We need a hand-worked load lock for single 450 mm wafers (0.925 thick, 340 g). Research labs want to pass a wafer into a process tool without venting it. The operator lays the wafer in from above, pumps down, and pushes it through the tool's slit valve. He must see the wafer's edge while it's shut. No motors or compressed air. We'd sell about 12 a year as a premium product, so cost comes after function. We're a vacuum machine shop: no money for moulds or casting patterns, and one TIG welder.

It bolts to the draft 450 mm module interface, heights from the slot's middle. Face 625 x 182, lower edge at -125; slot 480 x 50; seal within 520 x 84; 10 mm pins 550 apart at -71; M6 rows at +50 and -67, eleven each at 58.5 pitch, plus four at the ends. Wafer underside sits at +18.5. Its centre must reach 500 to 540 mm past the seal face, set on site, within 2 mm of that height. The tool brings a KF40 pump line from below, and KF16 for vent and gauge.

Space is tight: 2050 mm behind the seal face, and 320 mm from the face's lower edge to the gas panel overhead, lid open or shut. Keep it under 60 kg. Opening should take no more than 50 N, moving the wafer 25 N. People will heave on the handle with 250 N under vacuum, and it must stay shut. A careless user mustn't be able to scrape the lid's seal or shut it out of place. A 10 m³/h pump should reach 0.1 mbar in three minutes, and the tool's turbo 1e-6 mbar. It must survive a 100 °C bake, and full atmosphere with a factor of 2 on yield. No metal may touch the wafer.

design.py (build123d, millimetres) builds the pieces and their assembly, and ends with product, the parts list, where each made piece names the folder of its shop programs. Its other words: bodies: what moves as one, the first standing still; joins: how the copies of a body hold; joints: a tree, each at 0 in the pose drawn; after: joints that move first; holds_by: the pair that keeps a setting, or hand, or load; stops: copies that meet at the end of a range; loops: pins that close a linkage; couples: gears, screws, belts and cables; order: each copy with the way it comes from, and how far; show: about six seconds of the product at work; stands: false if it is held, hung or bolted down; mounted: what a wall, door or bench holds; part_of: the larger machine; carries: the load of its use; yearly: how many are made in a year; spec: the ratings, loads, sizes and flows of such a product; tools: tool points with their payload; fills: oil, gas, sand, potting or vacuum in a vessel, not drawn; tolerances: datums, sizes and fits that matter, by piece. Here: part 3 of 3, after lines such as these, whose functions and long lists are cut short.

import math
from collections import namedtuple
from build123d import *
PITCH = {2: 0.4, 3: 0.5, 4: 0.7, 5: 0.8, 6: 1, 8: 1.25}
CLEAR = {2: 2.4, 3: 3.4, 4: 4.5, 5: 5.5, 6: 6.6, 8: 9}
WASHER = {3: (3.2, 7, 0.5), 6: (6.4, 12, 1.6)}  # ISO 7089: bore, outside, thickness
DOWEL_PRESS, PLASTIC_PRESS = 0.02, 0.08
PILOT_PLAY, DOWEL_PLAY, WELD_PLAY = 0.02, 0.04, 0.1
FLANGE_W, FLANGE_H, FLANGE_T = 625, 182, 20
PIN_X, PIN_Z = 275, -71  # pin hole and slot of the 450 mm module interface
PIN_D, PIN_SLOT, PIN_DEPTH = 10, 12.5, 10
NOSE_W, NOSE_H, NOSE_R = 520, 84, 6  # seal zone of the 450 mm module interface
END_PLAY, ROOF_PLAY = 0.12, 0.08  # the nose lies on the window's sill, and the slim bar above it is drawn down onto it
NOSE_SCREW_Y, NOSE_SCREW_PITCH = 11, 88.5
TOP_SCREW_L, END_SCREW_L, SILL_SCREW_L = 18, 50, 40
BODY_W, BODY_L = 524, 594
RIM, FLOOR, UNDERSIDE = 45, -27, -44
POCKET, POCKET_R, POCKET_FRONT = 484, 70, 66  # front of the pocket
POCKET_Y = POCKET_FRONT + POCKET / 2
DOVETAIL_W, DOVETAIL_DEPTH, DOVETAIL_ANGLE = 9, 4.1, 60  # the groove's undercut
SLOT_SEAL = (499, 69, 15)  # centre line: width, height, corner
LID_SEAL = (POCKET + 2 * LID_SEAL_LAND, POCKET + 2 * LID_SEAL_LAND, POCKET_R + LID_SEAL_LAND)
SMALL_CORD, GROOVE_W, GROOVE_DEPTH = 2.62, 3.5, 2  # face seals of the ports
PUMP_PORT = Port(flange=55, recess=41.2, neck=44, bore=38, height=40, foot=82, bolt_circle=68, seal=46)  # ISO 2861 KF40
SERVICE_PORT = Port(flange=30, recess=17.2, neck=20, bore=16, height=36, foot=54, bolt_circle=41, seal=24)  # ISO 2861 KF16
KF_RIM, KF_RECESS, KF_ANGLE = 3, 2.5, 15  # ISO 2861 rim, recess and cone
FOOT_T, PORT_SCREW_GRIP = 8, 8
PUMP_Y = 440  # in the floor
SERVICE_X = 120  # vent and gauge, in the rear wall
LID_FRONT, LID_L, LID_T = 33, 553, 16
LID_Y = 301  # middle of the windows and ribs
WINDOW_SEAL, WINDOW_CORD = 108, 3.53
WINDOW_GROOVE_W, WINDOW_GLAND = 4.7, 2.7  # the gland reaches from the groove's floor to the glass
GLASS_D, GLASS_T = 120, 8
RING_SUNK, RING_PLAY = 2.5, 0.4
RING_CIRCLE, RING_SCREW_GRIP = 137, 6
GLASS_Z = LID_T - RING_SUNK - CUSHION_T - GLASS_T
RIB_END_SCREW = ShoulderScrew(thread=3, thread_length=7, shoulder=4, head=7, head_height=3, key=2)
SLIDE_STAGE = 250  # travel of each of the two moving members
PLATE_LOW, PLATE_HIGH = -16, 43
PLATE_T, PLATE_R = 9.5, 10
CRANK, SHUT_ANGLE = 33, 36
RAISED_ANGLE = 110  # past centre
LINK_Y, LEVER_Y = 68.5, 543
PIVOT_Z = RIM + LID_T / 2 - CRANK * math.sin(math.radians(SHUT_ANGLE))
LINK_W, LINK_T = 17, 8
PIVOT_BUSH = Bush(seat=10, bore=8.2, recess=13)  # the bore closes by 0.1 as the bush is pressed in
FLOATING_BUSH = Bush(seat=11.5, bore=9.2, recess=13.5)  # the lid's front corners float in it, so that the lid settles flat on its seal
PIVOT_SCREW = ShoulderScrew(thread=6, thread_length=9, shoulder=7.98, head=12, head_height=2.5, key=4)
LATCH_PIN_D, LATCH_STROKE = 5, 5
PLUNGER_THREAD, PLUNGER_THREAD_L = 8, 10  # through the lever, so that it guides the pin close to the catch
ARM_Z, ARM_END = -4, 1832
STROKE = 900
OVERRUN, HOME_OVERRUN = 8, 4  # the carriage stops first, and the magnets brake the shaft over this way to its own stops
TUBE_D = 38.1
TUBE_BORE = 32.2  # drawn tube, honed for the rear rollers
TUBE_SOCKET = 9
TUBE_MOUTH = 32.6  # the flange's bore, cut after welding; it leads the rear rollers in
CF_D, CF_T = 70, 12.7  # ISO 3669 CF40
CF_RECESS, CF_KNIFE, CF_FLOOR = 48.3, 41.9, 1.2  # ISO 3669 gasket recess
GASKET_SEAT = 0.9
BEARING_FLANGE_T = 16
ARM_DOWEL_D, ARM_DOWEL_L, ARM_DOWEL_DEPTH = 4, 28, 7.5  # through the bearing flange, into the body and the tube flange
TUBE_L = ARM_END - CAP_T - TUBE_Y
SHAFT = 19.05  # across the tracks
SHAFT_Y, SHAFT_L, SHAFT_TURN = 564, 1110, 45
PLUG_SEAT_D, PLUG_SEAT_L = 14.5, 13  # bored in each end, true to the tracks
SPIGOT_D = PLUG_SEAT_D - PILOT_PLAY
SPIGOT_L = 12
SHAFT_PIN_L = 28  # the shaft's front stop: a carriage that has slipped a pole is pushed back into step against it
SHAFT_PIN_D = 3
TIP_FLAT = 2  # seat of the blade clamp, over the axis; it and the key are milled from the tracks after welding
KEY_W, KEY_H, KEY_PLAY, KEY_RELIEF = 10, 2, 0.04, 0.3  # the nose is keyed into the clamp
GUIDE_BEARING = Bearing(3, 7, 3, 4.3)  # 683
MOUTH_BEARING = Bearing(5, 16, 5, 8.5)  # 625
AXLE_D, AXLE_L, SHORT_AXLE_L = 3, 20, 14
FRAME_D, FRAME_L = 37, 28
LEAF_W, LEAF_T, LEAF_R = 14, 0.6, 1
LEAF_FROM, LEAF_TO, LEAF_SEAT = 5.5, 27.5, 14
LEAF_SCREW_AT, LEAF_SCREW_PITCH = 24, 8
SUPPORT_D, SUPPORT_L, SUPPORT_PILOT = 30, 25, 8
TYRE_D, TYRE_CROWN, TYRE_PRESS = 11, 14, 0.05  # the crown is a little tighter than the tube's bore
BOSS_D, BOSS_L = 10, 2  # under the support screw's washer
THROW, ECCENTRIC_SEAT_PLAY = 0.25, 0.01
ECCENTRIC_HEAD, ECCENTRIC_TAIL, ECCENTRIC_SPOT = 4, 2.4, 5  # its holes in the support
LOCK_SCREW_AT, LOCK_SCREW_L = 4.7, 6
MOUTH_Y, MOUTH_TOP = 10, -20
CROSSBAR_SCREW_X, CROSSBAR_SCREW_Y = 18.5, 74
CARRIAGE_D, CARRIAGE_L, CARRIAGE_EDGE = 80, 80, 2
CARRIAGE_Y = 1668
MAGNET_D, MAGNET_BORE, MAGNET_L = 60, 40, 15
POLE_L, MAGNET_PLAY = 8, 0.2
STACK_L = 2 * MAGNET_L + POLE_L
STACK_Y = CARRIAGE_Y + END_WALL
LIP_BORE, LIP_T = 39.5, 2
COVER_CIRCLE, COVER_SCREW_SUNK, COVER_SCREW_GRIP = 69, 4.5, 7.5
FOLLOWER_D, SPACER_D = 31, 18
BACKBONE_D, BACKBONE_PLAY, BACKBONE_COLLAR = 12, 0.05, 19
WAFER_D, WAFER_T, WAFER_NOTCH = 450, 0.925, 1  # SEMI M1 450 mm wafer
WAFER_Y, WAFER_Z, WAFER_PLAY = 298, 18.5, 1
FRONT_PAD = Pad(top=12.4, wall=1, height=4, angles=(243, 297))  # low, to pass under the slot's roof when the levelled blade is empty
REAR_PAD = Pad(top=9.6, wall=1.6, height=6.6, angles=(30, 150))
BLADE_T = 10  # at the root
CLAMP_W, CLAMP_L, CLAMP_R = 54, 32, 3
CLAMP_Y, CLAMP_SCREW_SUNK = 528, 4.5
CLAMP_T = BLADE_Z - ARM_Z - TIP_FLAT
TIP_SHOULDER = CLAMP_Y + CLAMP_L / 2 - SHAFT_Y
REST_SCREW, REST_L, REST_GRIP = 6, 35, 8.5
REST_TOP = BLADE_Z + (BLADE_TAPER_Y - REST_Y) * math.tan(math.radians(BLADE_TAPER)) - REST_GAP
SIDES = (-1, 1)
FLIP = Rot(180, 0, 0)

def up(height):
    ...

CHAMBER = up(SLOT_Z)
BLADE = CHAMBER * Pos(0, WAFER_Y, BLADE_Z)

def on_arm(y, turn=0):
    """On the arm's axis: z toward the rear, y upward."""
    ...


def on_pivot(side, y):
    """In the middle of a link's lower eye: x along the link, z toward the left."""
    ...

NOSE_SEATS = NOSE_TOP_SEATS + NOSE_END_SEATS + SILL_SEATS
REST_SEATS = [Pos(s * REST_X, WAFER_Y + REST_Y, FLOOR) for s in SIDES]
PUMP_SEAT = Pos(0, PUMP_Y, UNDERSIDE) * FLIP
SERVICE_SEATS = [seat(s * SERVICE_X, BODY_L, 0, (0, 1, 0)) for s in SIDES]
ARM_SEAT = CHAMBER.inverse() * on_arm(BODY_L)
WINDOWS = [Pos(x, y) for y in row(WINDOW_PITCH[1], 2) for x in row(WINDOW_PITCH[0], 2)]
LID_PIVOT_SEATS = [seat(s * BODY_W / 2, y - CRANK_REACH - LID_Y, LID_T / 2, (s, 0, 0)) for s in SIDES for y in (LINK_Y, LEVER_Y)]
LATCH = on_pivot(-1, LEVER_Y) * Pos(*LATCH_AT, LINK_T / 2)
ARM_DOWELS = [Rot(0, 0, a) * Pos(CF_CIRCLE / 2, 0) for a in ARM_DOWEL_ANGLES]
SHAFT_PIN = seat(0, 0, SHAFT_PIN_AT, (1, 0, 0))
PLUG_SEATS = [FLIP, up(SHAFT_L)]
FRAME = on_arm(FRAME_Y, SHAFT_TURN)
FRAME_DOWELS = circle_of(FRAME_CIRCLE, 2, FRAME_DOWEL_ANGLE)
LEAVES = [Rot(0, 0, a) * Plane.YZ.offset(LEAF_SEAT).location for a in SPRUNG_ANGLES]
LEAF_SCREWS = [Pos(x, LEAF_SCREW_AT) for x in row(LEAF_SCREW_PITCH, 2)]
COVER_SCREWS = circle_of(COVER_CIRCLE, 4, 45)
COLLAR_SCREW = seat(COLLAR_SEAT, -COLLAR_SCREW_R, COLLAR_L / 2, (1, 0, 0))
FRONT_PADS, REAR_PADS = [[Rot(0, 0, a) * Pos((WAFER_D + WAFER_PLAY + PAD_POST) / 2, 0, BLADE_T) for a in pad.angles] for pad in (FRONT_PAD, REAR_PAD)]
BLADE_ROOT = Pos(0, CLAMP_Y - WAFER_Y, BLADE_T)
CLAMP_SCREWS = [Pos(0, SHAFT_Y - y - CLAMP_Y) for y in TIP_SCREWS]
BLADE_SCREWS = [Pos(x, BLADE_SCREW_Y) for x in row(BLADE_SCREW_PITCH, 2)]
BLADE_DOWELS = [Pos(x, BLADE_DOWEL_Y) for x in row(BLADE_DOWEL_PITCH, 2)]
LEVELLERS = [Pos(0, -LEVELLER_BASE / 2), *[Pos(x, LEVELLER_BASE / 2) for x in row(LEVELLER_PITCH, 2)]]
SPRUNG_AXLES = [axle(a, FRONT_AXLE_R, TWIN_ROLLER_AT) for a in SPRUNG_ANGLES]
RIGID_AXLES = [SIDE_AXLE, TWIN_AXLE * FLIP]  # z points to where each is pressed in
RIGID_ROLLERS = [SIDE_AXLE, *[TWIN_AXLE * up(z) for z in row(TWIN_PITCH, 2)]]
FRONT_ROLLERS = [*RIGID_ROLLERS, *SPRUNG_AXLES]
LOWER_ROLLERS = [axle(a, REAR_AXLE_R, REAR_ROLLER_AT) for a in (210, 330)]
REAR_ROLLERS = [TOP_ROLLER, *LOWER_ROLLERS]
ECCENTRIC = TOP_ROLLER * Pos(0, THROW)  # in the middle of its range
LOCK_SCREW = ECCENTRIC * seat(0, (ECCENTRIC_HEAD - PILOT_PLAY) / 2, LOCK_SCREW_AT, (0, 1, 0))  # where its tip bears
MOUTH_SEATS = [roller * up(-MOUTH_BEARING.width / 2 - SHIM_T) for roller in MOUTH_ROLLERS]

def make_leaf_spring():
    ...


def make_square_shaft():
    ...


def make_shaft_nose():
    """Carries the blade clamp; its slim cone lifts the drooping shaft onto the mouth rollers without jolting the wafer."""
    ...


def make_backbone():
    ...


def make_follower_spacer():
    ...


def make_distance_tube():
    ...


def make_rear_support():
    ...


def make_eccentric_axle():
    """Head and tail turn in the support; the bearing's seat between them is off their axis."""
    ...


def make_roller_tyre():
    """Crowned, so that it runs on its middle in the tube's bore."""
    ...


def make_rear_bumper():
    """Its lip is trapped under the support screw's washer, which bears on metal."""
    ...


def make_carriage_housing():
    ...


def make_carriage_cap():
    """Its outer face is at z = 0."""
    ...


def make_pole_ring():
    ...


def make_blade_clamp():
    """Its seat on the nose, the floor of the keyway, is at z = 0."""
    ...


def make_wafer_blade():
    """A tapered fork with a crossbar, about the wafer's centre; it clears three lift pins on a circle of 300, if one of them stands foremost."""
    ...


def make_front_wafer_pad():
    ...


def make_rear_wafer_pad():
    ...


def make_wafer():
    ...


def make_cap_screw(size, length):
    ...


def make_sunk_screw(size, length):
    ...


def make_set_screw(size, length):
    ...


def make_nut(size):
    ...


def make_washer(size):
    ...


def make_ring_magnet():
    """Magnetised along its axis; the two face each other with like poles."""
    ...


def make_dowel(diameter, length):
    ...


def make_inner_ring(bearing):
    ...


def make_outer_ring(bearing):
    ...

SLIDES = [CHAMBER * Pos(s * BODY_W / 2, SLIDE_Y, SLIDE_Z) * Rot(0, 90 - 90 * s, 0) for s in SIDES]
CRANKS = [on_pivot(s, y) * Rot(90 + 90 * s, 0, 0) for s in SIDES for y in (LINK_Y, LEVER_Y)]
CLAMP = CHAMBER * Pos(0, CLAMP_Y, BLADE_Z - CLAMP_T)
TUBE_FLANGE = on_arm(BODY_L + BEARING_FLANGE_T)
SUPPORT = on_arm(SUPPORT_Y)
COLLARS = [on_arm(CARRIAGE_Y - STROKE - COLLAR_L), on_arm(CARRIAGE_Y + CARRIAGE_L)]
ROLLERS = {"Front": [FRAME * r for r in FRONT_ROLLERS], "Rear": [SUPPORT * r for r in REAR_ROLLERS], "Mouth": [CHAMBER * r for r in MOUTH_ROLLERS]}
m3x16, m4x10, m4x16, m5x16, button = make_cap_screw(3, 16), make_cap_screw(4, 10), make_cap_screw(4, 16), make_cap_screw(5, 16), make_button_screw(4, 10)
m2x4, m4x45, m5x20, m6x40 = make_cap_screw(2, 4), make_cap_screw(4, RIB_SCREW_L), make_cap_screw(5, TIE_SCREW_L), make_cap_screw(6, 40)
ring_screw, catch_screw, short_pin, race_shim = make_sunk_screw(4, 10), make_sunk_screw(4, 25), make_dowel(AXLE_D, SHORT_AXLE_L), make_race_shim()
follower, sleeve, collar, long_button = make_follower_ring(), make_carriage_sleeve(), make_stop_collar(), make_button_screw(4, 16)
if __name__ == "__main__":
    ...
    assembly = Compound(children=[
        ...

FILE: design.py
        *[FRAME * p * up(-AXLE_L / 2) * make_dowel(AXLE_D, AXLE_L) for p in RIGID_AXLES],  # Front axle
        *[FRAME * p * up(-SHORT_AXLE_L / 2) * short_pin for p in SPRUNG_AXLES],  # Sprung axle
        *[p * up(-GUIDE_BEARING.width / 2) * make_inner_ring(GUIDE_BEARING) for p in ROLLERS["Front"]],  # Front bearing inner
        *[p * up(-GUIDE_BEARING.width / 2) * make_outer_ring(GUIDE_BEARING) for p in ROLLERS["Front"]],  # Front bearing outer
        *[p * face * up(GUIDE_BEARING.width / 2) * race_shim for p in ROLLERS["Front"] for face in (FLIP, Pos())],  # Front race shim
        *[FRAME * p * make_leaf_spring() for p in LEAVES],  # Leaf spring
        *[FRAME * p * q * up(LEAF_T) * m2x4 for p in LEAVES for q in LEAF_SCREWS],  # Leaf screw
        on_arm(SHAFT_Y, SHAFT_TURN) * make_square_shaft(),  # Square shaft-1
        on_arm(SHAFT_Y, SHAFT_TURN) * SHAFT_PIN * up(-SHAFT_PIN_L / 2) * make_dowel(SHAFT_PIN_D, SHAFT_PIN_L),  # Shaft stop pin-1
        on_arm(SHAFT_Y) * make_shaft_nose(),  # Shaft nose-1
        on_arm(SHAFT_Y + SHAFT_L) * make_backbone(),  # Backbone-1
        *[on_arm(STACK_Y + y) * follower for y in (0, MAGNET_L + POLE_L)],  # Follower ring
        on_arm(STACK_Y + MAGNET_L) * make_follower_spacer(),  # Follower spacer-1
        on_arm(STACK_Y + STACK_L) * make_distance_tube(),  # Distance tube-1
        SUPPORT * make_rear_support(),  # Rear support-1
        SUPPORT * up(SUPPORT_L) * make_rear_bumper(),  # Rear bumper-1
        SUPPORT * up(SUPPORT_L + BOSS_L) * make_washer(6),  # Support washer-1
        SUPPORT * up(SUPPORT_L + BOSS_L + WASHER[6][2]) * make_cap_screw(6, 30),  # Support screw-1
        *[SUPPORT * p * up(-SHORT_AXLE_L / 2) * short_pin for p in LOWER_ROLLERS],  # Rear axle
        SUPPORT * ECCENTRIC * make_eccentric_axle(),  # Eccentric axle-1
        SUPPORT * LOCK_SCREW * up(LOCK_SCREW_L) * make_set_screw(3, LOCK_SCREW_L),  # Axle set screw-1
        *[p * up(-GUIDE_BEARING.width / 2) * make_inner_ring(GUIDE_BEARING) for p in ROLLERS["Rear"]],  # Rear bearing inner
        *[p * up(-GUIDE_BEARING.width / 2) * make_outer_ring(GUIDE_BEARING) for p in ROLLERS["Rear"]],  # Rear bearing outer
        *[p * make_roller_tyre() for p in ROLLERS["Rear"]],  # Roller tyre
        *[p * face * up(GUIDE_BEARING.width / 2) * race_shim for p in ROLLERS["Rear"] for face in (FLIP, Pos())],  # Rear race shim
        on_arm(CARRIAGE_Y) * make_carriage_housing(),  # Carriage housing-1
        on_arm(CARRIAGE_Y + CARRIAGE_L) * make_carriage_cap(),  # Carriage cap-1
        *[p * up(LIP_T) * sleeve for p in (on_arm(CARRIAGE_Y), on_arm(CARRIAGE_Y + CARRIAGE_L) * FLIP)],  # Carriage sleeve
        *[on_arm(STACK_Y + y) * make_ring_magnet() for y in (0, MAGNET_L + POLE_L)],  # Ring magnet
        on_arm(STACK_Y + MAGNET_L) * make_pole_ring(),  # Pole ring-1
        *[on_arm(CARRIAGE_Y + CARRIAGE_L - COVER_SCREW_SUNK) * p * m4x10 for p in COVER_SCREWS],  # Carriage screw
        *[p * collar for p in COLLARS],  # Stop collar
        *[p * COLLAR_SCREW * m4x16 for p in COLLARS],  # Collar screw
        CLAMP * make_blade_clamp(),  # Blade clamp-1
        *[CLAMP * p * up(CLAMP_T - CLAMP_SCREW_SUNK) * m4x10 for p in CLAMP_SCREWS],  # Clamp screw
        *[CLAMP * p * short_pin for p in BLADE_DOWELS],  # Blade dowel
        BLADE * make_wafer_blade(),  # Wafer blade-1
        *[BLADE * BLADE_ROOT * p * long_button for p in BLADE_SCREWS],  # Blade screw
        *[BLADE * BLADE_ROOT * p * make_set_screw(4, BLADE_T) for p in LEVELLERS],  # Levelling screw
        *[BLADE * p * make_front_wafer_pad() for p in FRONT_PADS],  # Front wafer pad
        *[BLADE * p * make_rear_wafer_pad() for p in REAR_PADS],  # Rear wafer pad
        *[BLADE * p * up(FRONT_PAD.height) * make_sunk_screw(3, 10) for p in FRONT_PADS],  # Front pad screw
        *[BLADE * p * up(REAR_PAD.height) * make_sunk_screw(3, 12) for p in REAR_PADS],  # Rear pad screw
        *[CHAMBER * p * up(REST_TOP - FLOOR - REST_SCREW) * make_cap_screw(REST_SCREW, REST_L) for p in REST_SEATS],  # Blade rest screw
        *[CHAMBER * p * make_nut(REST_SCREW) for p in REST_SEATS],  # Rest lock nut
        CHAMBER * Pos(0, WAFER_Y, WAFER_Z) * make_wafer(),  # Wafer-1
    ])


# ---------------------------------------------------------------- product

ALUMINIUM, STAINLESS = "aluminium 6061-T6", "stainless steel 304L"
PLUNGER = f"spring index plunger M{PLUNGER_THREAD}, pin {LATCH_PIN_D} x {LATCH_STROKE}"
SLIDE = "telescopic ball slide 508 x 35.3 x 12.7, full extension, hold-in and hold-out detents of 20 N, inner member detachable"
LIFT = RAISED_ANGLE - SHUT_ANGLE
UP, DOWN, FRONT, REAR, LEFT = [0, 0, 1], [0, 0, -1], [0, -1, 0], [0, 1, 0], [-1, 0, 0]


def made(material, finish, *names, **more):
    return {name: {"folder": name.lower().replace(" ", "_"), "material": material, "finish": finish, **more} for name in names}


def bought(what, *names, **more):
    return {name: {"bought": what, "material": "stainless steel 316", "finish": "stainless steel", **more} for name in names}


def seal(what, name):
    return bought(what, name, material="rubber FKM", finish="black rubber")


def male_thread(size, length):
    return {"male": True, "d": size, "pitch": PITCH[size], "from": [0, 0, 0], "to": [0, 0, -length]}


def copies(name, count, first=1):
    return [f"{name}-{first + k}" for k in range(count)]


def point(place):
    return [round(v, 4) for v in place.position]


def way(place, local=(0, 0, 1)):
    return [round(v, 6) for v in (place * Pos(*local)).position - place.position]


def put(names, source=None, travel=30, **more):
    step = {"put": [names] if isinstance(names, str) else names, **more}
    return {**step, "from": source, "travel": travel} if source else step


def group(name, *steps):
    return {"group": name, "steps": list(steps)}


def faces(band, *points):
    return [{"at": list(at), "place": band} for at in points]


def seal_faces(*points):
    return [{**face, "ra": 0.8} for face in faces(0.05, *points)]


def positions(zone, diameter, places):
    return [{"at": point(place), "d": diameter, "position": zone} for place in places]


def fits(grade, diameter, places, position=0.1):
    return [{**hole, "size": grade} for hole in positions(position, diameter, places)]


def drawing(datums, *features):
    return {"general": "ISO 2768-mK", "datums": [list(at) for at in datums], "features": [feature for several in features for feature in several]}


def nose_faces(end_play, roof_play, roof_within):
    """The top and the ends of the nose, or of its window; the sill is their datum."""
    return [*faces(roof_within, (0, NOSE_SCREW_Y, NOSE_H / 2 + roof_play)), *faces(0.05, *[(s * (NOSE_W / 2 + end_play), NOSE_SCREW_Y, NOSE_H / 4) for s in SIDES])]


def port_drawing(port):
    land = (port.flange + port.recess) / 4
    return drawing([(port.foot / 2 - 2, 0, 0), (port.bore / 2, 0, FOOT_T)], seal_faces((land, 0, port.height), ((port.seal + GROOVE_W) / 2, 0, GROOVE_DEPTH)))


def bearing(kind, number):
    return [f"{kind} bearing inner-{number}", f"{kind} bearing outer-{number}"]


def shims(kind, number):
    return copies(f"{kind} race shim", 2, 2 * number - 1)


def sprung_steps(k):
    """Roller, leaf spring and screws on the first (1) or second (2) upper track."""
    number, place = len(RIGID_ROLLERS) + k, FRAME * SPRUNG_AXLES[k - 1]
    return [
        group(f"sprung roller {k}", put(f"Sprung axle-{k}"), put(bearing("Front", number), way(place)), *[put(shim, way(place, (0, 0, s))) for shim, s in zip(shims("Front", number), SIDES)]),
        *[put(names, way(FRAME * LEAVES[k - 1])) for names in (f"@sprung roller {k}", f"Leaf spring-{k}", copies("Leaf screw", 2, 2 * k - 1))],
    ]


def side_steps(k, hand):
    """Slide, side plate, link and lever of the left (0) or right (1) side."""
    out, inward = [2 * k - 1, 0, 0], [1 - 2 * k, 0, 0]
    return [
        put([f"Slide outer member-{k + 1}", f"Slide middle member-{k + 1}"], out, 70),
        put(copies("Slide screw", 6, 6 * k + 1), out),
        group(f"{hand} link", put(f"{hand} lift link-1"), put(f"Gate pin-{k + 1}", inward), put(f"Pivot bush-{2 * k + 1}", out), put(f"Floating bush-{k + 1}", inward)),
        group(f"{hand} lever", put(f"{hand} lever-1"), put(f"Pivot bush-{2 * k + 2}", out), put(f"Pivot bush-{k + 5}", inward)),
        group(
            f"{hand} side",
            put(f"{hand} side plate-1"),
            put(copies("Stop dowel", 2, 2 * k + 1), inward),
            put(f"Slide inner member-{k + 1}", inward),
            put(copies("Plate screw", 11, 11 * k + 1), inward),
            put(copies("Stop block", 2, 2 * k + 1), inward),
            put(copies("Stop screw", 2, 2 * k + 1), inward),
            *[put(f"@{hand} {arm}", inward) for arm in ("link", "lever")],
            put(copies("Pivot screw", 2, 2 * k + 1), inward),
        ),
        put(f"@{hand} side", out, 70),  # the slide's inner member is run in from the end, past its release catch
    ]

def transfer(travel):
    """The arm at this travel, with the angle through which each idler has rolled."""
    on_mouth = max(travel - MOUTH_TRAVEL, 0)
    runs = {"front": (GUIDE_BEARING.outside, [travel] * len(FRONT_ROLLERS)), "rear": (TYRE_D, [travel] * len(REAR_ROLLERS)), "mouth": (MOUTH_BEARING.outside, [s * on_mouth for s in SIDES])}
    turns = {f"{kind} roller {k}": round(math.degrees(2 * run / tread)) for kind, (tread, each) in runs.items() for k, run in enumerate(each, 1)}
    return {"transfer": travel, **turns}


MOUTH_TRAVEL = SHAFT_Y - MOUTH_Y  # until the shaft meets the mouth rollers
ROLLER_BODIES = [(f"{kind.lower()} roller {k}", [f"{kind} bearing outer-{k}", *([f"Roller tyre-{k}"] if kind == "Rear" else [])], place, "shaft" if kind == "Rear" else "chamber") for kind, places in ROLLERS.items() for k, place in enumerate(places, 1)]
RAISED = {"latch": LATCH_STROKE, "lid lift": LIFT}  # the latch is pulled for the lift only, and drops in again before the lid slides
BUSHED = ["Left lift link-1", "Left lever-1", "Right lift link-1", "Right lever-1", "Left lever-1", "Right lever-1"]
WAFER_PADS, PAD_SCREWS = [[*copies(f"Front {name}", 2), *copies(f"Rear {name}", 2)] for name in ("wafer pad", "pad screw")]

product = {
    "name": "Manual 450 mm wafer load lock chamber",
    "yearly": 12,
    "pieces": {
        **made(ALUMINIUM, "#e6dfc8 aluminium", "Chamber body", "Front flange", "Lid", "Wafer blade"),
        **made("aluminium 7075-T651", "#e6dfc8 anodised aluminium", "Rib"),  # 6061-T6 would yield too early at the counterbores
        **made(ALUMINIUM, "#e6dfc8 anodised aluminium", "Rib tie", "Window ring", "Left side plate", "Right side plate", "Left lift link", "Right lift link", "Left lever", "Right lever", "Handle bar", "Stop collar"),
        **made(ALUMINIUM, "black anodised", "Carriage housing", "Carriage cap", "Stop block"),
        **made(STAINLESS, "stainless steel", "Pump port", "Service port", "Mouth bracket", "Bearing frame"),
        **made("stainless steel 420", "stainless steel", "Latch catch", "Eccentric axle"),
        **made(STAINLESS, "#d2c4a0 stainless steel", "Arm tube", "Tube cap", "Tube flange", "Bearing flange"),
        **made(STAINLESS, "stainless steel", "Square shaft", "Shaft nose", "Backbone", "Follower spacer", "Distance tube", "Rear support", "Blade clamp"),
        **made("stainless spring steel 301", "stainless steel", "Leaf spring", flexible=True),
        **made("mild steel S235", "nickel", "Follower ring", "Pole ring"),
        **made("acetal (POM)", "black plastic", "Carriage sleeve"),
        **made("PEEK", "black plastic", "Pivot bush", "Floating bush"),
        **made("PEEK", "#b8a888 plastic", "Front wafer pad", "Rear wafer pad", "Rear bumper", "Roller tyre"),
        **made("PTFE", "white plastic", "Window cushion"),
        **made("borosilicate glass 3.3", "clear", "Window"),
        **bought("ISO4762 M2x4", "Leaf screw"),
        **bought("ISO4762 M3x16 vented", "Keeper screw", "Frame screw"),
        **bought("ISO4762 M4x10", "Carriage screw"),
        **bought("ISO4762 M4x10 vented", "Clamp screw"),
        **bought("ISO4762 M4x16", "Collar screw"),
        **bought("shoulder screw 4 x 8, M3, with thread lock", "Rib end screw", threads=[male_thread(*RIB_END_SCREW[:2])]),
        **bought("ISO4762 M4x16 vented", "Bracket screw"),
        **bought("ISO4762 M4x45 with thread lock", "Rib middle screw"),
        **bought("ISO7380 M5x12", "Roller screw"),
        **bought("ISO4762 M5x16", "Port screw"),
        **bought("ISO4762 M5x20", "Tie screw"),
        **bought("ISO4762 M6x30 vented", "Support screw"),
        **bought("ISO4762 M6x40", "Arm bolt"),
        **bought(f"ISO4762 M6x{TOP_SCREW_L} A4-80", "Flange top screw"),
        **bought(f"ISO4762 M6x{SILL_SCREW_L} A4-80", "Sill screw"),
        **bought(f"ISO4762 M6x{END_SCREW_L} with thread lock", "Flange end screw"),
        **bought(f"ISO4762 M{REST_SCREW}x{REST_L} vented, PEEK", "Blade rest screw", material="PEEK", finish="#b8a888 plastic"),
        **bought(f"ISO4032 M{REST_SCREW}", "Rest lock nut"),
        **bought(f"ISO4026 M3x{LOCK_SCREW_L}", "Axle set screw"),
        **bought("ISO7380 M4x10", "Slide screw", "Plate screw"),
        **bought("ISO7380 M4x16", "Stop screw", "Blade screw"),
        **bought("ISO4026 M4x10", "Levelling screw"),
        **bought("ISO7380 M5x20 with thread lock", "Handle screw"),
        **bought("ISO10642 M3x10", "Front pad screw"),
        **bought("ISO10642 M3x12", "Rear pad screw"),
        **bought("ISO10642 M4x25", "Catch screw"),
        **bought("ISO10642 M4x10", "Ring screw"),
        **bought("ISO7089 M3", "Frame spacer"),
        **bought("ISO7089 M6", "Arm washer", "Support washer"),
        **bought("shim ring 5 x 8 x 0.5", "Roller shim"),
        **bought("inner-race shim ring 3 x 4.2 x 0.5", "Front race shim", "Rear race shim"),
        **bought("hardened dowel pin ISO 8734 3 m6 x 14", "Sprung axle", "Rear axle", "Frame dowel", "Blade dowel", material="stainless steel 420"),
        **bought("hardened dowel pin ISO 8734 3 m6 x 20", "Front axle", material="stainless steel 420"),
        **bought("hardened dowel pin ISO 8734 3 m6 x 28", "Shaft stop pin", material="stainless steel 420"),
        **bought("hardened dowel pin ISO 8734 4 m6 x 28", "Arm dowel", material="stainless steel 420"),
        **bought("hardened dowel pin ISO 8734 6 m6 x 12", "Gate pin", material="stainless steel 420"),
        **bought("ISO2338 6x14", "Stop dowel"),
        **bought("low-head shoulder screw 8 x 8, M6, with thread lock", "Pivot screw", threads=[male_thread(*PIVOT_SCREW[:2])]),
        # The bearings are shielded, with vacuum grease; those on m6 pins have extra radial play
        **bought("BEARING 683", "Front bearing inner", "Front bearing outer", material="stainless steel 440C"),
        **bought("BEARING 683", "Rear bearing inner", "Rear bearing outer", material="stainless steel 440C"),
        **bought("BEARING 625", "Mouth bearing inner", "Mouth bearing outer", material="stainless steel 440C"),
        **bought(SLIDE, "Slide outer member", "Slide middle member", "Slide inner member"),
        **bought(PLUNGER, "Plunger body", threads=[male_thread(PLUNGER_THREAD, PLUNGER_THREAD_L)]),
        **bought(PLUNGER, "Plunger pin"),
        **bought(PLUNGER, "Plunger knob", material="PA6", finish="white plastic"),
        **bought("ring magnet NdFeB N50 60 x 40 x 15, axial", "Ring magnet", material="magnet NdFeB", finish="nickel", grams=177),
        **bought("sintered 316L diffuser disc 20 x 2", "Vent diffuser", grams=3),
        **bought("silicon wafer 450 mm", "Wafer", material="crystal silicon", finish="#4a4c52 plastic", grams=340, prop=True),
        **seal("O-ring 345 x 5.33 FKM, vulcanised from cord", "Slot O-ring"),
        **seal("O-ring 582.68 x 5.33 FKM", "Lid O-ring"),  # AS568-392
        **seal("ORING 107.54x3.53", "Window O-ring"),  # AS568-244
        **seal("ORING 45.69x2.62", "Pump port O-ring"),  # AS568-133
        **seal("ORING 23.47x2.62", "Service port O-ring"),  # AS568-119
        **seal("CF40 flat gasket FKM", "Arm gasket"),
    },
    "bodies": {
        "chamber": ["Chamber body-1"],
        "left slide middle": ["Slide middle member-1"],
        "right slide middle": ["Slide middle member-2"],
        "lid carriage": ["Left side plate-1", "Right side plate-1", *copies("Slide inner member", 2), *copies("Plate screw", 22), *copies("Stop block", 4), *copies("Stop screw", 4), *copies("Stop dowel", 4), *copies("Pivot screw", 4)],
        "handle": ["Handle bar-1", "Left lever-1", "Right lever-1", *copies("Handle screw", 4), "Plunger body-1", "Pivot bush-2", *copies("Pivot bush", 3, 4)],
        "left link": ["Left lift link-1", "Pivot bush-1", "Floating bush-1", "Gate pin-1"],
        "right link": ["Right lift link-1", "Pivot bush-3", "Floating bush-2", "Gate pin-2"],
        "latch pin": ["Plunger pin-1", "Plunger knob-1"],
        "lid": [
            "Lid-1", "Latch catch-1", *copies("Catch screw", 2), *copies("Pivot screw", 4, 5), *copies("Rib", 2), *copies("Rib tie", 2), *copies("Ring screw", 12),
            *[c for name in ("Window O-ring", "Window", "Window cushion", "Window ring", "Tie screw", "Rib middle screw", "Rib end screw") for c in copies(name, 4)],
        ],
        "magnet carriage": ["Carriage housing-1", "Carriage cap-1", "Pole ring-1", *copies("Ring magnet", 2), *copies("Carriage sleeve", 2), *copies("Carriage screw", 4)],
        "shaft": [
            "Square shaft-1", "Shaft nose-1", "Shaft stop pin-1", "Backbone-1", *copies("Follower ring", 2), "Follower spacer-1", "Distance tube-1", "Rear support-1", "Rear bumper-1", "Support washer-1", "Support screw-1",
            *copies("Rear axle", 2), "Eccentric axle-1", "Axle set screw-1", *copies("Rear bearing inner", 3), *copies("Rear race shim", 6), "Blade clamp-1", *copies("Clamp screw", 2), *copies("Blade dowel", 2),
            "Wafer blade-1", *copies("Blade screw", 2), *copies("Levelling screw", 3), *WAFER_PADS, *PAD_SCREWS, "Wafer-1",
        ],
        **{name: rings for name, rings, _, _ in ROLLER_BODIES},
    },
    "joins": [
        ["Arm tube-1", "Tube flange-1", "weld"],  # all welds TIG, dressed flush where rollers and sleeves pass
        ["Tube cap-1", "Arm tube-1", "weld"],
        ["Shaft nose-1", "Square shaft-1", "weld"],
        ["Backbone-1", "Square shaft-1", "weld"],
        *[[f"Pivot bush-{k}", arm, "press"] for k, arm in enumerate(BUSHED, 1)],
        *[[f"{name}-{k}", f"{hand} lift link-1", "press"] for k, hand in enumerate(("Left", "Right"), 1) for name in ("Floating bush", "Gate pin")],
        *[[pin, "Bearing flange-1", "press"] for pin in (*copies("Arm dowel", 2), *copies("Frame dowel", 2))],
        *[[pin, "Blade clamp-1", "press"] for pin in copies("Blade dowel", 2)],
        ["Shaft stop pin-1", "Square shaft-1", "press"],
        *[[f"Roller tyre-{k}", f"Rear bearing outer-{k}", "press"] for k in (1, 2, 3)],
        *[[f"Stop dowel-{k + 1}", f"{hand} side plate-1", "press"] for k, hand in enumerate(("Left", "Left", "Right", "Right"))],
        *[[pin, "Bearing frame-1", "press"] for pin in copies("Front axle", 2)],
        *[[f"Front bearing inner-{k}", pin, "press"] for k, pin in enumerate([*copies("Front axle", 2), "Front axle-2", *copies("Sprung axle", 2)], 1)],
        *[[pin, "Rear support-1", "press"] for pin in copies("Rear axle", 2)],
        *[[f"Rear bearing inner-{k + 1}", f"Rear axle-{k}", "press"] for k in (1, 2)],
        ["Carriage sleeve-1", "Carriage housing-1", "press"],
        ["Carriage sleeve-2", "Carriage cap-1", "press"],
        *[[collar, "Arm tube-1", "clamp"] for collar in copies("Stop collar", 2)],
        *[["Wafer-1", pad, "rests"] for pad in WAFER_PADS],
    ],
    "joints": [
        # The carriage can also be turned about the tube, which moves nothing else
        {"name": "transfer", "type": "slide", "on": "chamber", "moves": "magnet carriage", "at": point(on_arm(CARRIAGE_Y)), "axis": FRONT, "range": [0, STROKE]},
        {"name": "shaft", "type": "slide", "on": "chamber", "moves": "shaft", "at": point(FRAME), "axis": FRONT, "range": [-HOME_OVERRUN, STROKE + OVERRUN]},
        # Nothing in a slide sets which of its two stages runs first
        {"name": "lid slide first stage", "type": "slide", "on": "left slide middle", "moves": "lid carriage", "at": point(SLIDES[0]), "axis": REAR, "range": [0, SLIDE_STAGE], "after": RAISED, "holds_by": ["Slide inner member-1", "Slide middle member-1"]},
        {"name": "lid slide second stage", "type": "slide", "on": "chamber", "moves": "left slide middle", "at": point(SLIDES[0]), "axis": REAR, "range": [0, SLIDE_STAGE], "after": RAISED, "holds_by": ["Slide middle member-1", "Slide outer member-1"]},
        {"name": "right slide middle", "type": "slide", "on": "chamber", "moves": "right slide middle", "at": point(SLIDES[1]), "axis": REAR, "range": [0, SLIDE_STAGE], "after": {**RAISED, "lid slide first stage": SLIDE_STAGE}},
        {"name": "lid lift", "type": "hinge", "on": "lid carriage", "moves": "handle", "at": point(on_pivot(0, LEVER_Y)), "axis": LEFT, "range": [0, LIFT], "after": {"latch": LATCH_STROKE}, "holds_by": ["Plunger pin-1", "Latch catch-1"]},
        {"name": "lid pivot", "type": "hinge", "on": "handle", "moves": "lid", "at": point(on_pivot(0, LEVER_Y) * Pos(CRANK, 0)), "axis": LEFT},
        {"name": "left link", "type": "hinge", "on": "lid carriage", "moves": "left link", "at": point(CRANKS[0]), "axis": LEFT},
        {"name": "right link", "type": "hinge", "on": "lid carriage", "moves": "right link", "at": point(CRANKS[2]), "axis": LEFT},
        {"name": "latch", "type": "slide", "on": "handle", "moves": "latch pin", "at": point(LATCH), "axis": LEFT, "range": [0, LATCH_STROKE]},
        *[{"name": name, "type": "hinge", "on": on, "moves": name, "at": point(place), "axis": way(place)} for name, _, place, on in ROLLER_BODIES],
    ],
    "loops": [{"between": [link, "lid"], "at": point(crank * Pos(CRANK, 0)), "axis": LEFT} for link, crank in (("left link", CRANKS[0]), ("right link", CRANKS[2]))],
    # No gearing: the carriage drags the shaft by magnetic force through the tube's wall, with a lag of 0.5 at 20 N
    "couples": [{"follows": "shaft", "drive": "transfer", "ratio": 1, "between": ["Follower ring-1", "Ring magnet-1"]}],
    "stops": [
        {"joint": "transfer", "at": STROKE, "between": ["Carriage housing-1", "Stop collar-1"]},
        {"joint": "transfer", "at": 0, "between": ["Carriage cap-1", "Stop collar-2"]},
        {"joint": "shaft", "at": STROKE + OVERRUN, "between": ["Shaft stop pin-1", "Bearing flange-1"]},
        {"joint": "shaft", "at": -HOME_OVERRUN, "between": ["Rear bumper-1", "Tube cap-1"]},
        {"joint": "lid lift", "at": 0, "between": ["Lid-1", "Chamber body-1"]},  # under vacuum; vented, the lid lies about 1 higher, on its O-ring
        {"joint": "lid lift", "at": LIFT, "between": ["Left lever-1", "Stop block-2"]},
        *[{"joint": "lid slide first stage", "at": at, "between": ["Slide inner member-1", "Slide middle member-1"]} for at in (0, SLIDE_STAGE)],
        *[{"joint": "lid slide second stage", "at": at, "between": ["Slide middle member-1", "Slide outer member-1"]} for at in (0, SLIDE_STAGE)],
        *[{"joint": "right slide middle", "at": at, "between": ["Slide middle member-2", "Slide outer member-2"]} for at in (0, SLIDE_STAGE)],
        *[{"joint": "latch", "at": at, "between": ["Plunger pin-1", "Plunger body-1"]} for at in (0, LATCH_STROKE)],
    ],
    # Worked by hand throughout: no supply, drive or cable. Pump, vent valve and gauge belong to the tool, and end at the KF ports.
    "tools": [{"on": "Wafer blade-1", "at": point(BLADE * up(BLADE_T)), "payload_kg": 0.34}],
    "order": [
        put("Chamber body-1"),
        put("Front flange-1", FRONT),
        *[put(f"Flange end screw-{k}", [s, 0, 0], 70) for k, s in enumerate(SIDES, 1)],
        put(copies("Sill screw", 6), DOWN, 100),
        put(copies("Flange top screw", 6), UP),
        group("pump port", put("Pump port-1"), put("Pump port O-ring-1", UP)),
        put("@pump port", DOWN),
        put(copies("Port screw", 4), DOWN, 50),
        put("Vent diffuser-1", REAR),
        *[step for k, name in enumerate(("vent port", "gauge port"), 1) for step in (group(name, put(f"Service port-{k}"), put(f"Service port O-ring-{k}", FRONT)), put(f"@{name}", REAR))],
        put(copies("Port screw", 8, 5), REAR, 50),
        group("mouth rollers", put("Mouth bracket-1"), *[put(names, way(place)) for k, place in enumerate(ROLLERS["Mouth"], 1) for names in (f"Roller shim-{k}", bearing("Mouth", k), f"Roller shim-{k + 2}", f"Roller screw-{k}")]),
        put("@mouth rollers", path=[[0, 0, 5], [0, -100, 0]]),
        put(copies("Bracket screw", 2), UP, 90),
        *[step for k in (1, 2) for step in (group(f"blade rest {k}", put(f"Blade rest screw-{k}"), put(f"Rest lock nut-{k}", DOWN)), put(f"@blade rest {k}", UP, 90))],
        group("tube", put("Tube flange-1"), put("Arm tube-1", REAR), put("Tube cap-1", REAR)),
        group(
            "rear support",
            put("Rear support-1"),
            *[group(f"tyred roller {k}", put(bearing("Rear", k)), put(f"Roller tyre-{k}", way(place))) for k, place in enumerate(ROLLERS["Rear"], 1)],
            *[put(names, way(place, (1, 0, 0))) for k, place in enumerate(ROLLERS["Rear"], 1) for names in (f"@tyred roller {k}", shims("Rear", k))],
            *[put(pin, way(place)) for pin, place in zip(["Eccentric axle-1", *copies("Rear axle", 2)], ROLLERS["Rear"])],
            put("Axle set screw-1", REAR),
        ),
        group(
            "front bearings",
            put("Bearing frame-1"),
            *[put(names, way(place, (1, 0, 0))) for k, place in enumerate(ROLLERS["Front"][:len(RIGID_ROLLERS)], 1) for names in (bearing("Front", k), shims("Front", k))],
            *[put(f"Front axle-{k}", way(FRAME * place)) for k, place in enumerate(RIGID_AXLES, 1)],
            *sprung_steps(1),
            *sprung_steps(2),
            put(copies("Frame spacer", 3), REAR),
            group("pinned flange", put("Bearing flange-1"), put([*copies("Arm dowel", 2), *copies("Frame dowel", 2)], FRONT)),
            put("@pinned flange", REAR),
            put(copies("Frame screw", 3), REAR),
        ),
        group(
            "arm",
            put("Square shaft-1"),
            put("Shaft nose-1", FRONT),
            put("Backbone-1", REAR),
            put("Shaft stop pin-1", way(FRAME * SHAFT_PIN)),
            *[put(name, REAR, 120) for name in ("Follower ring-1", "Follower spacer-1", "Follower ring-2", "Distance tube-1", "@rear support", "Rear bumper-1", "Support washer-1", "Support screw-1")],
            put("@tube", REAR, 1320),
            put("Arm gasket-2", FRONT, 130),
            put("@front bearings", FRONT, 130),
            put(copies("Keeper screw", 2), REAR),
            put("Arm gasket-1", FRONT, 130),
        ),
        put("@arm", REAR, 100),
        put(copies("Arm washer", 6), REAR),
        put(copies("Arm bolt", 6), REAR, 50),
        put("Stop collar-1", REAR, 1100),
        put("Collar screw-1", LEFT),
        group("carriage cap", put("Carriage cap-1"), put("Carriage sleeve-2", FRONT)),
        group("carriage", put("Carriage housing-1"), *[put(names, REAR, 80) for names in ("Carriage sleeve-1", "Ring magnet-1", "Pole ring-1", "Ring magnet-2", "@carriage cap", copies("Carriage screw", 4))]),
        put("@carriage", REAR, 180),
        put("Stop collar-2", REAR, 100),
        put("Collar screw-2", LEFT),
        group("blade clamp", put("Blade clamp-1"), put(copies("Blade dowel", 2), UP)),
        put("@blade clamp", UP, 60),
        put(copies("Clamp screw", 2), UP, 60),
        group("blade", put("Wafer blade-1"), put(WAFER_PADS, UP), put(PAD_SCREWS, UP)),
        put("@blade", UP, 60),
        put(copies("Blade screw", 2), UP, 60),
        put(copies("Levelling screw", 3), UP, 60),
        put("Wafer-1", UP, 60),  # laid in by the user, with the lid slid back
        put("Lid O-ring-1", UP),
        *side_steps(0, "Left"),
        *side_steps(1, "Right"),
        group("ribs", put("Rib-1"), put(copies("Rib tie", 2), REAR), put(copies("Tie screw", 2), FRONT), put("Rib-2", REAR), put(copies("Tie screw", 2, 3), REAR)),
        group(
            "lid",
            put("Lid-1"),
            *[put(copies(name, 4), UP) for name in ("Window O-ring", "Window", "Window cushion", "Window ring")],
            *[put(names, UP, 60) for names in (copies("Ring screw", 12), "@ribs", copies("Rib middle screw", 4), copies("Rib end screw", 4), "Latch catch-1", copies("Catch screw", 2))],
        ),
        put("@lid", UP, 100),
        *[put(copies("Pivot screw", 2, first), [s, 0, 0]) for first, s in zip((5, 7), SIDES)],
        put("Handle bar-1", UP, 40),
        *[put(copies("Handle screw", 2, first), [s, 0, 0]) for first, s in zip((1, 3), SIDES)],
        put(["Plunger body-1", "Plunger pin-1", "Plunger knob-1"], LEFT),
        put("Slot O-ring-1", FRONT),
    ],
    "show": [
        {"move": {"latch": LATCH_STROKE}, "seconds": 0.2},
        {"move": {"lid lift": LIFT}, "seconds": 0.6},
        {"move": {"latch": 0}, "seconds": 0.1},
        *[{"move": {"lid slide first stage": at, "lid slide second stage": at, "right slide middle": at}, "seconds": 1.1} for at in (SLIDE_STAGE, 0)],
        {"move": {"latch": LATCH_STROKE}, "seconds": 0.1},
        {"move": {"lid lift": 0}, "seconds": 0.6},
        {"move": {"latch": 0}, "seconds": 0.1},
        # The hand slows down at the mouth rollers and at each collar
        *[{"move": transfer(at), "seconds": seconds} for at, seconds in ((MOUTH_TRAVEL, 1.2), (STROKE, 0.9), (MOUTH_TRAVEL, 0.9), (0, 1.2))],
    ],
    "tolerances": {
        "Chamber body": drawing(
            [(0, NOSE_SCREW_Y, -NOSE_H / 2), (NOSE_W / 2 - 2, 0, 0), (BODY_W / 2, POCKET_Y, 0)],
            seal_faces((LID_SEAL[0] / 2, POCKET_Y, RIM - DOVETAIL_DEPTH), (SLOT_SEAL[0] / 2, DOVETAIL_DEPTH, 0), (PUMP_PORT.seal / 2, PUMP_Y, UNDERSIDE)),
            seal_faces((SERVICE_X + SERVICE_PORT.seal / 2, BODY_L, 0), (CF_KNIFE / 2, BODY_L - GASKET_SEAT, ARM_Z)),
            nose_faces(0, 0, 0.045),
            faces(0.05, (0, BODY_L - FLANGE_T, RIM), (0, FLANGE_T, UNDERSIDE + 1), (0, POCKET_Y, FLOOR)),
            positions(0.2, 6, [place * up(-2) for place in NOSE_SEATS]),
            fits("H7", ARM_DOWEL_D + DOWEL_PLAY, [ARM_SEAT * dowel * up(-2) for dowel in ARM_DOWELS], 0.07),
        ),
        "Front flange": drawing(
            [(0, 0, PIN_Z - FLANGE_T), (0, NOSE_SCREW_Y, -NOSE_H / 2), (PIN_D / 2 - PIN_X, PIN_DEPTH / 2, PIN_Z)],
            fits("H7", PIN_D, [Pos(-PIN_X, PIN_DEPTH / 2, PIN_Z)]),
            nose_faces(END_PLAY, ROOF_PLAY, 0.03),
            faces(0.05, (0, FLANGE_T, PIN_Z - FLANGE_T)),
            positions(0.2, CLEAR[6], [place * up(2) for place in NOSE_SEATS]),
        ),
        # The blade's dowel holes are reamed with the blade aimed on its clamp
        "together": [["Wafer blade", "Blade clamp"]],
        # Ring seat, groove, pane and cushion set the squeeze of the window seals
        "Lid": drawing(
            [(0, 0, 0), (BODY_W / 2, 0, LID_T / 2), (0, LID_FRONT - LID_Y, LID_T / 2)],
            seal_faces((LID_SEAL[0] / 2, 0, 0)),
            seal_faces(*[point(window * Pos((WINDOW_SEAL + WINDOW_GROOVE_W) / 2, 0, GLASS_Z - WINDOW_GLAND)) for window in WINDOWS]),
            faces(0.05, *[point(window * Pos(RING_CIRCLE / 2, 0, LID_T - RING_SUNK)) for window in WINDOWS]),
            positions(0.1, PIVOT_SCREW.thread, [place * up(-2) for place in LID_PIVOT_SEATS]),
        ),
        "Window": drawing([(0, 0, 0)], faces(0.03, (0, 0, GLASS_T))),
        "Pump port": port_drawing(PUMP_PORT),
        "Service port": port_drawing(SERVICE_PORT),
        # Equal cranks and equal pivot pitches keep the lid level
        **{
            f"{hand} {name}": drawing([(CRANK / 2, 0, LINK_T / 2), (PIVOT_BUSH.seat / 2, 0, 0)], fits("H7", PIVOT_BUSH.seat, [Pos()], 0.05), fits("H7", upper.seat, [Pos(CRANK, 0)], 0.05))
            for hand in ("Left", "Right") for name, upper in (("lift link", FLOATING_BUSH), ("lever", PIVOT_BUSH))
        },
        **{
            f"{hand} side plate": drawing([(0, LID_Y, PIVOT_Z), (s * PLATE_T / 2, LID_Y, PLATE_LOW)], positions(0.1, PIVOT_SCREW.thread, [Pos(s * PLATE_T / 2, y, PIVOT_Z) for y in (LINK_Y, LEVER_Y)]))
            for hand, s in zip(("Left", "Right"), SIDES)
        },
        # The rollers' tracks, and the two lengths that set the blade's place at home
        "Arm tube": drawing([(TUBE_BORE / 2, 0, TUBE_L / 2), (TUBE_D / 2 - 1, 0, 0)], [{"at": [0, 0, TUBE_L / 2], "d": TUBE_BORE, "size": "H8", "ra": 0.4}], faces(0.4, (TUBE_D / 2 - 1, 0, TUBE_L))),
        "Square shaft": drawing(
            [(-SHAFT / 2, 0, SHAFT_L / 2), (0, -SHAFT / 2, SHAFT_L / 2), (SHAFT / 2 - 1, 0, 0)],
            [{"at": [x, y, SHAFT_L / 2], "place": 0.015, "ra": 0.4} for x, y in ((SHAFT / 2, 0), (0, SHAFT / 2))],
            faces(0.2, (SHAFT / 2 - 1, 0, SHAFT_L)),
            fits("H7", PLUG_SEAT_D, [place * up(-PLUG_SEAT_L / 2) for place in PLUG_SEATS], 0.12),
        ),
        # Seat and key are cut and measured on the weldment, with its lower tracks in V-blocks: the seat is level within 0.14 degrees
        "Shaft nose": drawing(
            [(SHAFT / 2 - 1, 0, 0), (SPIGOT_D / 2, 0, SPIGOT_L / 2)],
            fits("h7", SPIGOT_D, [up(SPIGOT_L / 2)]),
            faces(0.012, (KEY_W / 4, TIP_FLAT, TIP_SHOULDER - CLAMP_L / 2)),
            faces(0.015, *[(s * (KEY_W - KEY_PLAY) / 2, TIP_FLAT - KEY_H / 2, TIP_SHOULDER - CLAMP_L / 2) for s in SIDES]),
        ),
        "Backbone": drawing([(BACKBONE_COLLAR / 2 - 1, 0, 0), (SPIGOT_D / 2, 0, -SPIGOT_L / 2)], fits("h7", SPIGOT_D, [up(-SPIGOT_L / 2)])),
        # The tyre grows by 0.04 as it is pressed on
        "Roller tyre": drawing(
            [(TYRE_D / 2 - 1, 0, GUIDE_BEARING.width / 2), ((GUIDE_BEARING.outside - TYRE_PRESS) / 2, 0, 0)],
            fits("H8", GUIDE_BEARING.outside - TYRE_PRESS, [Pos()]),
            [{"at": [TYRE_D / 2, 0, 0], "size": [-0.04, 0]}],
        ),
        # Flange faces and dowels aim the shaft at the mouth rollers
        "Tube flange": drawing(
            [(TUBE_D / 2 + WELD_PLAY / 2, 0, CF_T - 2)],
            faces(0.015, (0, CF_D / 2 - 2, 0)),
            fits("H8", TUBE_MOUTH, [up(CF_T - TUBE_SOCKET - 1)]),
            fits("H7", ARM_DOWEL_D + DOWEL_PLAY, [dowel * up(2) for dowel in ARM_DOWELS], 0.03),
        ),
        "Bearing flange": drawing(
            [(0, CF_D / 2 - 2, 0), (CF_D / 2, 0, BEARING_FLANGE_T / 2)],
            faces(0.015, (0, CF_D / 2 - 2, BEARING_FLANGE_T)),
            fits("H7", ARM_DOWEL_D - DOWEL_PRESS, [dowel * up(2) for dowel in ARM_DOWELS], 0.03),
            fits("H7", AXLE_D - DOWEL_PRESS, [Rot(0, 0, SHAFT_TURN) * dowel * up(4) for dowel in FRAME_DOWELS], 0.03),
        ),
        "Bearing frame": drawing(
            [(0, LEAF_SEAT - 2, FRAME_L), (0, -FRAME_D / 2, FRAME_L - 2)],
            fits("H7", AXLE_D - DOWEL_PRESS, [place * up(AXLE_L / 2 - 1) for place in RIGID_AXLES], 0.05),
            fits("H7", AXLE_D + DOWEL_PLAY, [dowel * up(FRAME_L - 2) for dowel in FRAME_DOWELS], 0.03),
            faces(0.05, *[point(leaf * Pos(0, LEAF_SCREW_AT)) for leaf in LEAVES]),
        ),
        "Mouth bracket": drawing([(0, CROSSBAR_SCREW_Y, FLOOR), (0, POCKET_FRONT, FLOOR + 1)], positions(0.1, 5, [place * up(-2) for place in MOUTH_SEATS])),
        "Rear support": drawing(
            [(SPACER_D / 2, 0, 0), (BACKBONE_D / 2, 0, SUPPORT_PILOT / 2)],
            fits("H7", AXLE_D - DOWEL_PRESS, [place * up(SHORT_AXLE_L / 2 - 1) for place in LOWER_ROLLERS], 0.05),
            *[fits("H7", d, [ECCENTRIC * up(s * LOCK_SCREW_AT)], 0.05) for d, s in zip((ECCENTRIC_TAIL, ECCENTRIC_HEAD), SIDES)],
        ),
        "Eccentric axle": drawing(
            [((ECCENTRIC_HEAD - PILOT_PLAY) / 2, 0, LOCK_SCREW_AT)],
            *[fits("h8", d - PILOT_PLAY, [up(s * LOCK_SCREW_AT)], 0.02) for d, s in zip((ECCENTRIC_TAIL, ECCENTRIC_HEAD), SIDES)],
            fits("h7", AXLE_D - ECCENTRIC_SEAT_PLAY, [Pos(0, -THROW)], 0.05),
        ),
    },
    "carries": [{"on": ["Wafer blade-1"], "newtons": 3.4}, {"on": ["Lid-1"], "newtons": 25000}],  # the wafer; the air on the lid
    "fills": [{"in": "Chamber body-1", "of": "vacuum", "litres": 19}],
    "stands": False,
    "mounted": ["Front flange-1"],  # the tool's stand, under the body's M8 holes, shares the weight
    "part_of": "450 mm wafer process tool",
    "spec": {
        "size": [FLANGE_W, ARM_END, 241],
        "grams": 52000,
        "wafer": WAFER_D,
        "mbar": 1e-6,
        "bake_c": 100,  # with the magnet carriage taken off
        "range_c": [15, 40],
        "vacuum": ["Chamber body-1", "Lid-1", *copies("Window", 4), "Pump port-1", *copies("Service port", 2), "Bearing flange-1", "Tube flange-1", "Arm tube-1", "Tube cap-1"],
        "loads": [{"in": "Chamber body-1", "bar": -1}, {"in": "Arm tube-1", "bar": -1}, {"joint": "lid lift", "newtons": 250}, {"joint": "transfer", "newtons": 133}],
        "work": [{"drive": "transfer", "by": "hand", "out": "shaft", "travel": STROKE, "newtons": 20}],
        "flows": [
            {"of": "nitrogen", "bar": 0.02, "in": point(CHAMBER * SERVICE_SEATS[0] * up(SERVICE_PORT.height - KF_RIM)), "out": point(CHAMBER * Pos(SERVICE_X, KF_RIM, 0))},
            {"of": "vacuum", "bar": -1, "in": point(CHAMBER * Pos(SERVICE_X, KF_RIM, 0)), "out": point(CHAMBER * PUMP_SEAT * up(PUMP_PORT.height - KF_RIM)), "bore": 35},
        ],
        "mates": [
            ["Pump port-1", "KF40 flange"],
            ["Service port-1", "KF16 flange"],
            ["Service port-2", "KF16 flange"],
            ["Tube flange-1", "CF40 flange", point(TUBE_FLANGE), FRONT],
            ["Bearing flange-1", "CF40 flange", point(TUBE_FLANGE), REAR],
            ["Bearing flange-1", "CF40 flange", point(on_arm(BODY_L)), FRONT],
            ["Arm gasket-1", "CF40 gasket"],
            ["Chamber body-1", "slit 450", point(CHAMBER), FRONT],
            ["Wafer blade-1", "wafer pocket 450", point(CHAMBER * Pos(0, WAFER_Y, WAFER_Z)), UP],
        ],
    },
}
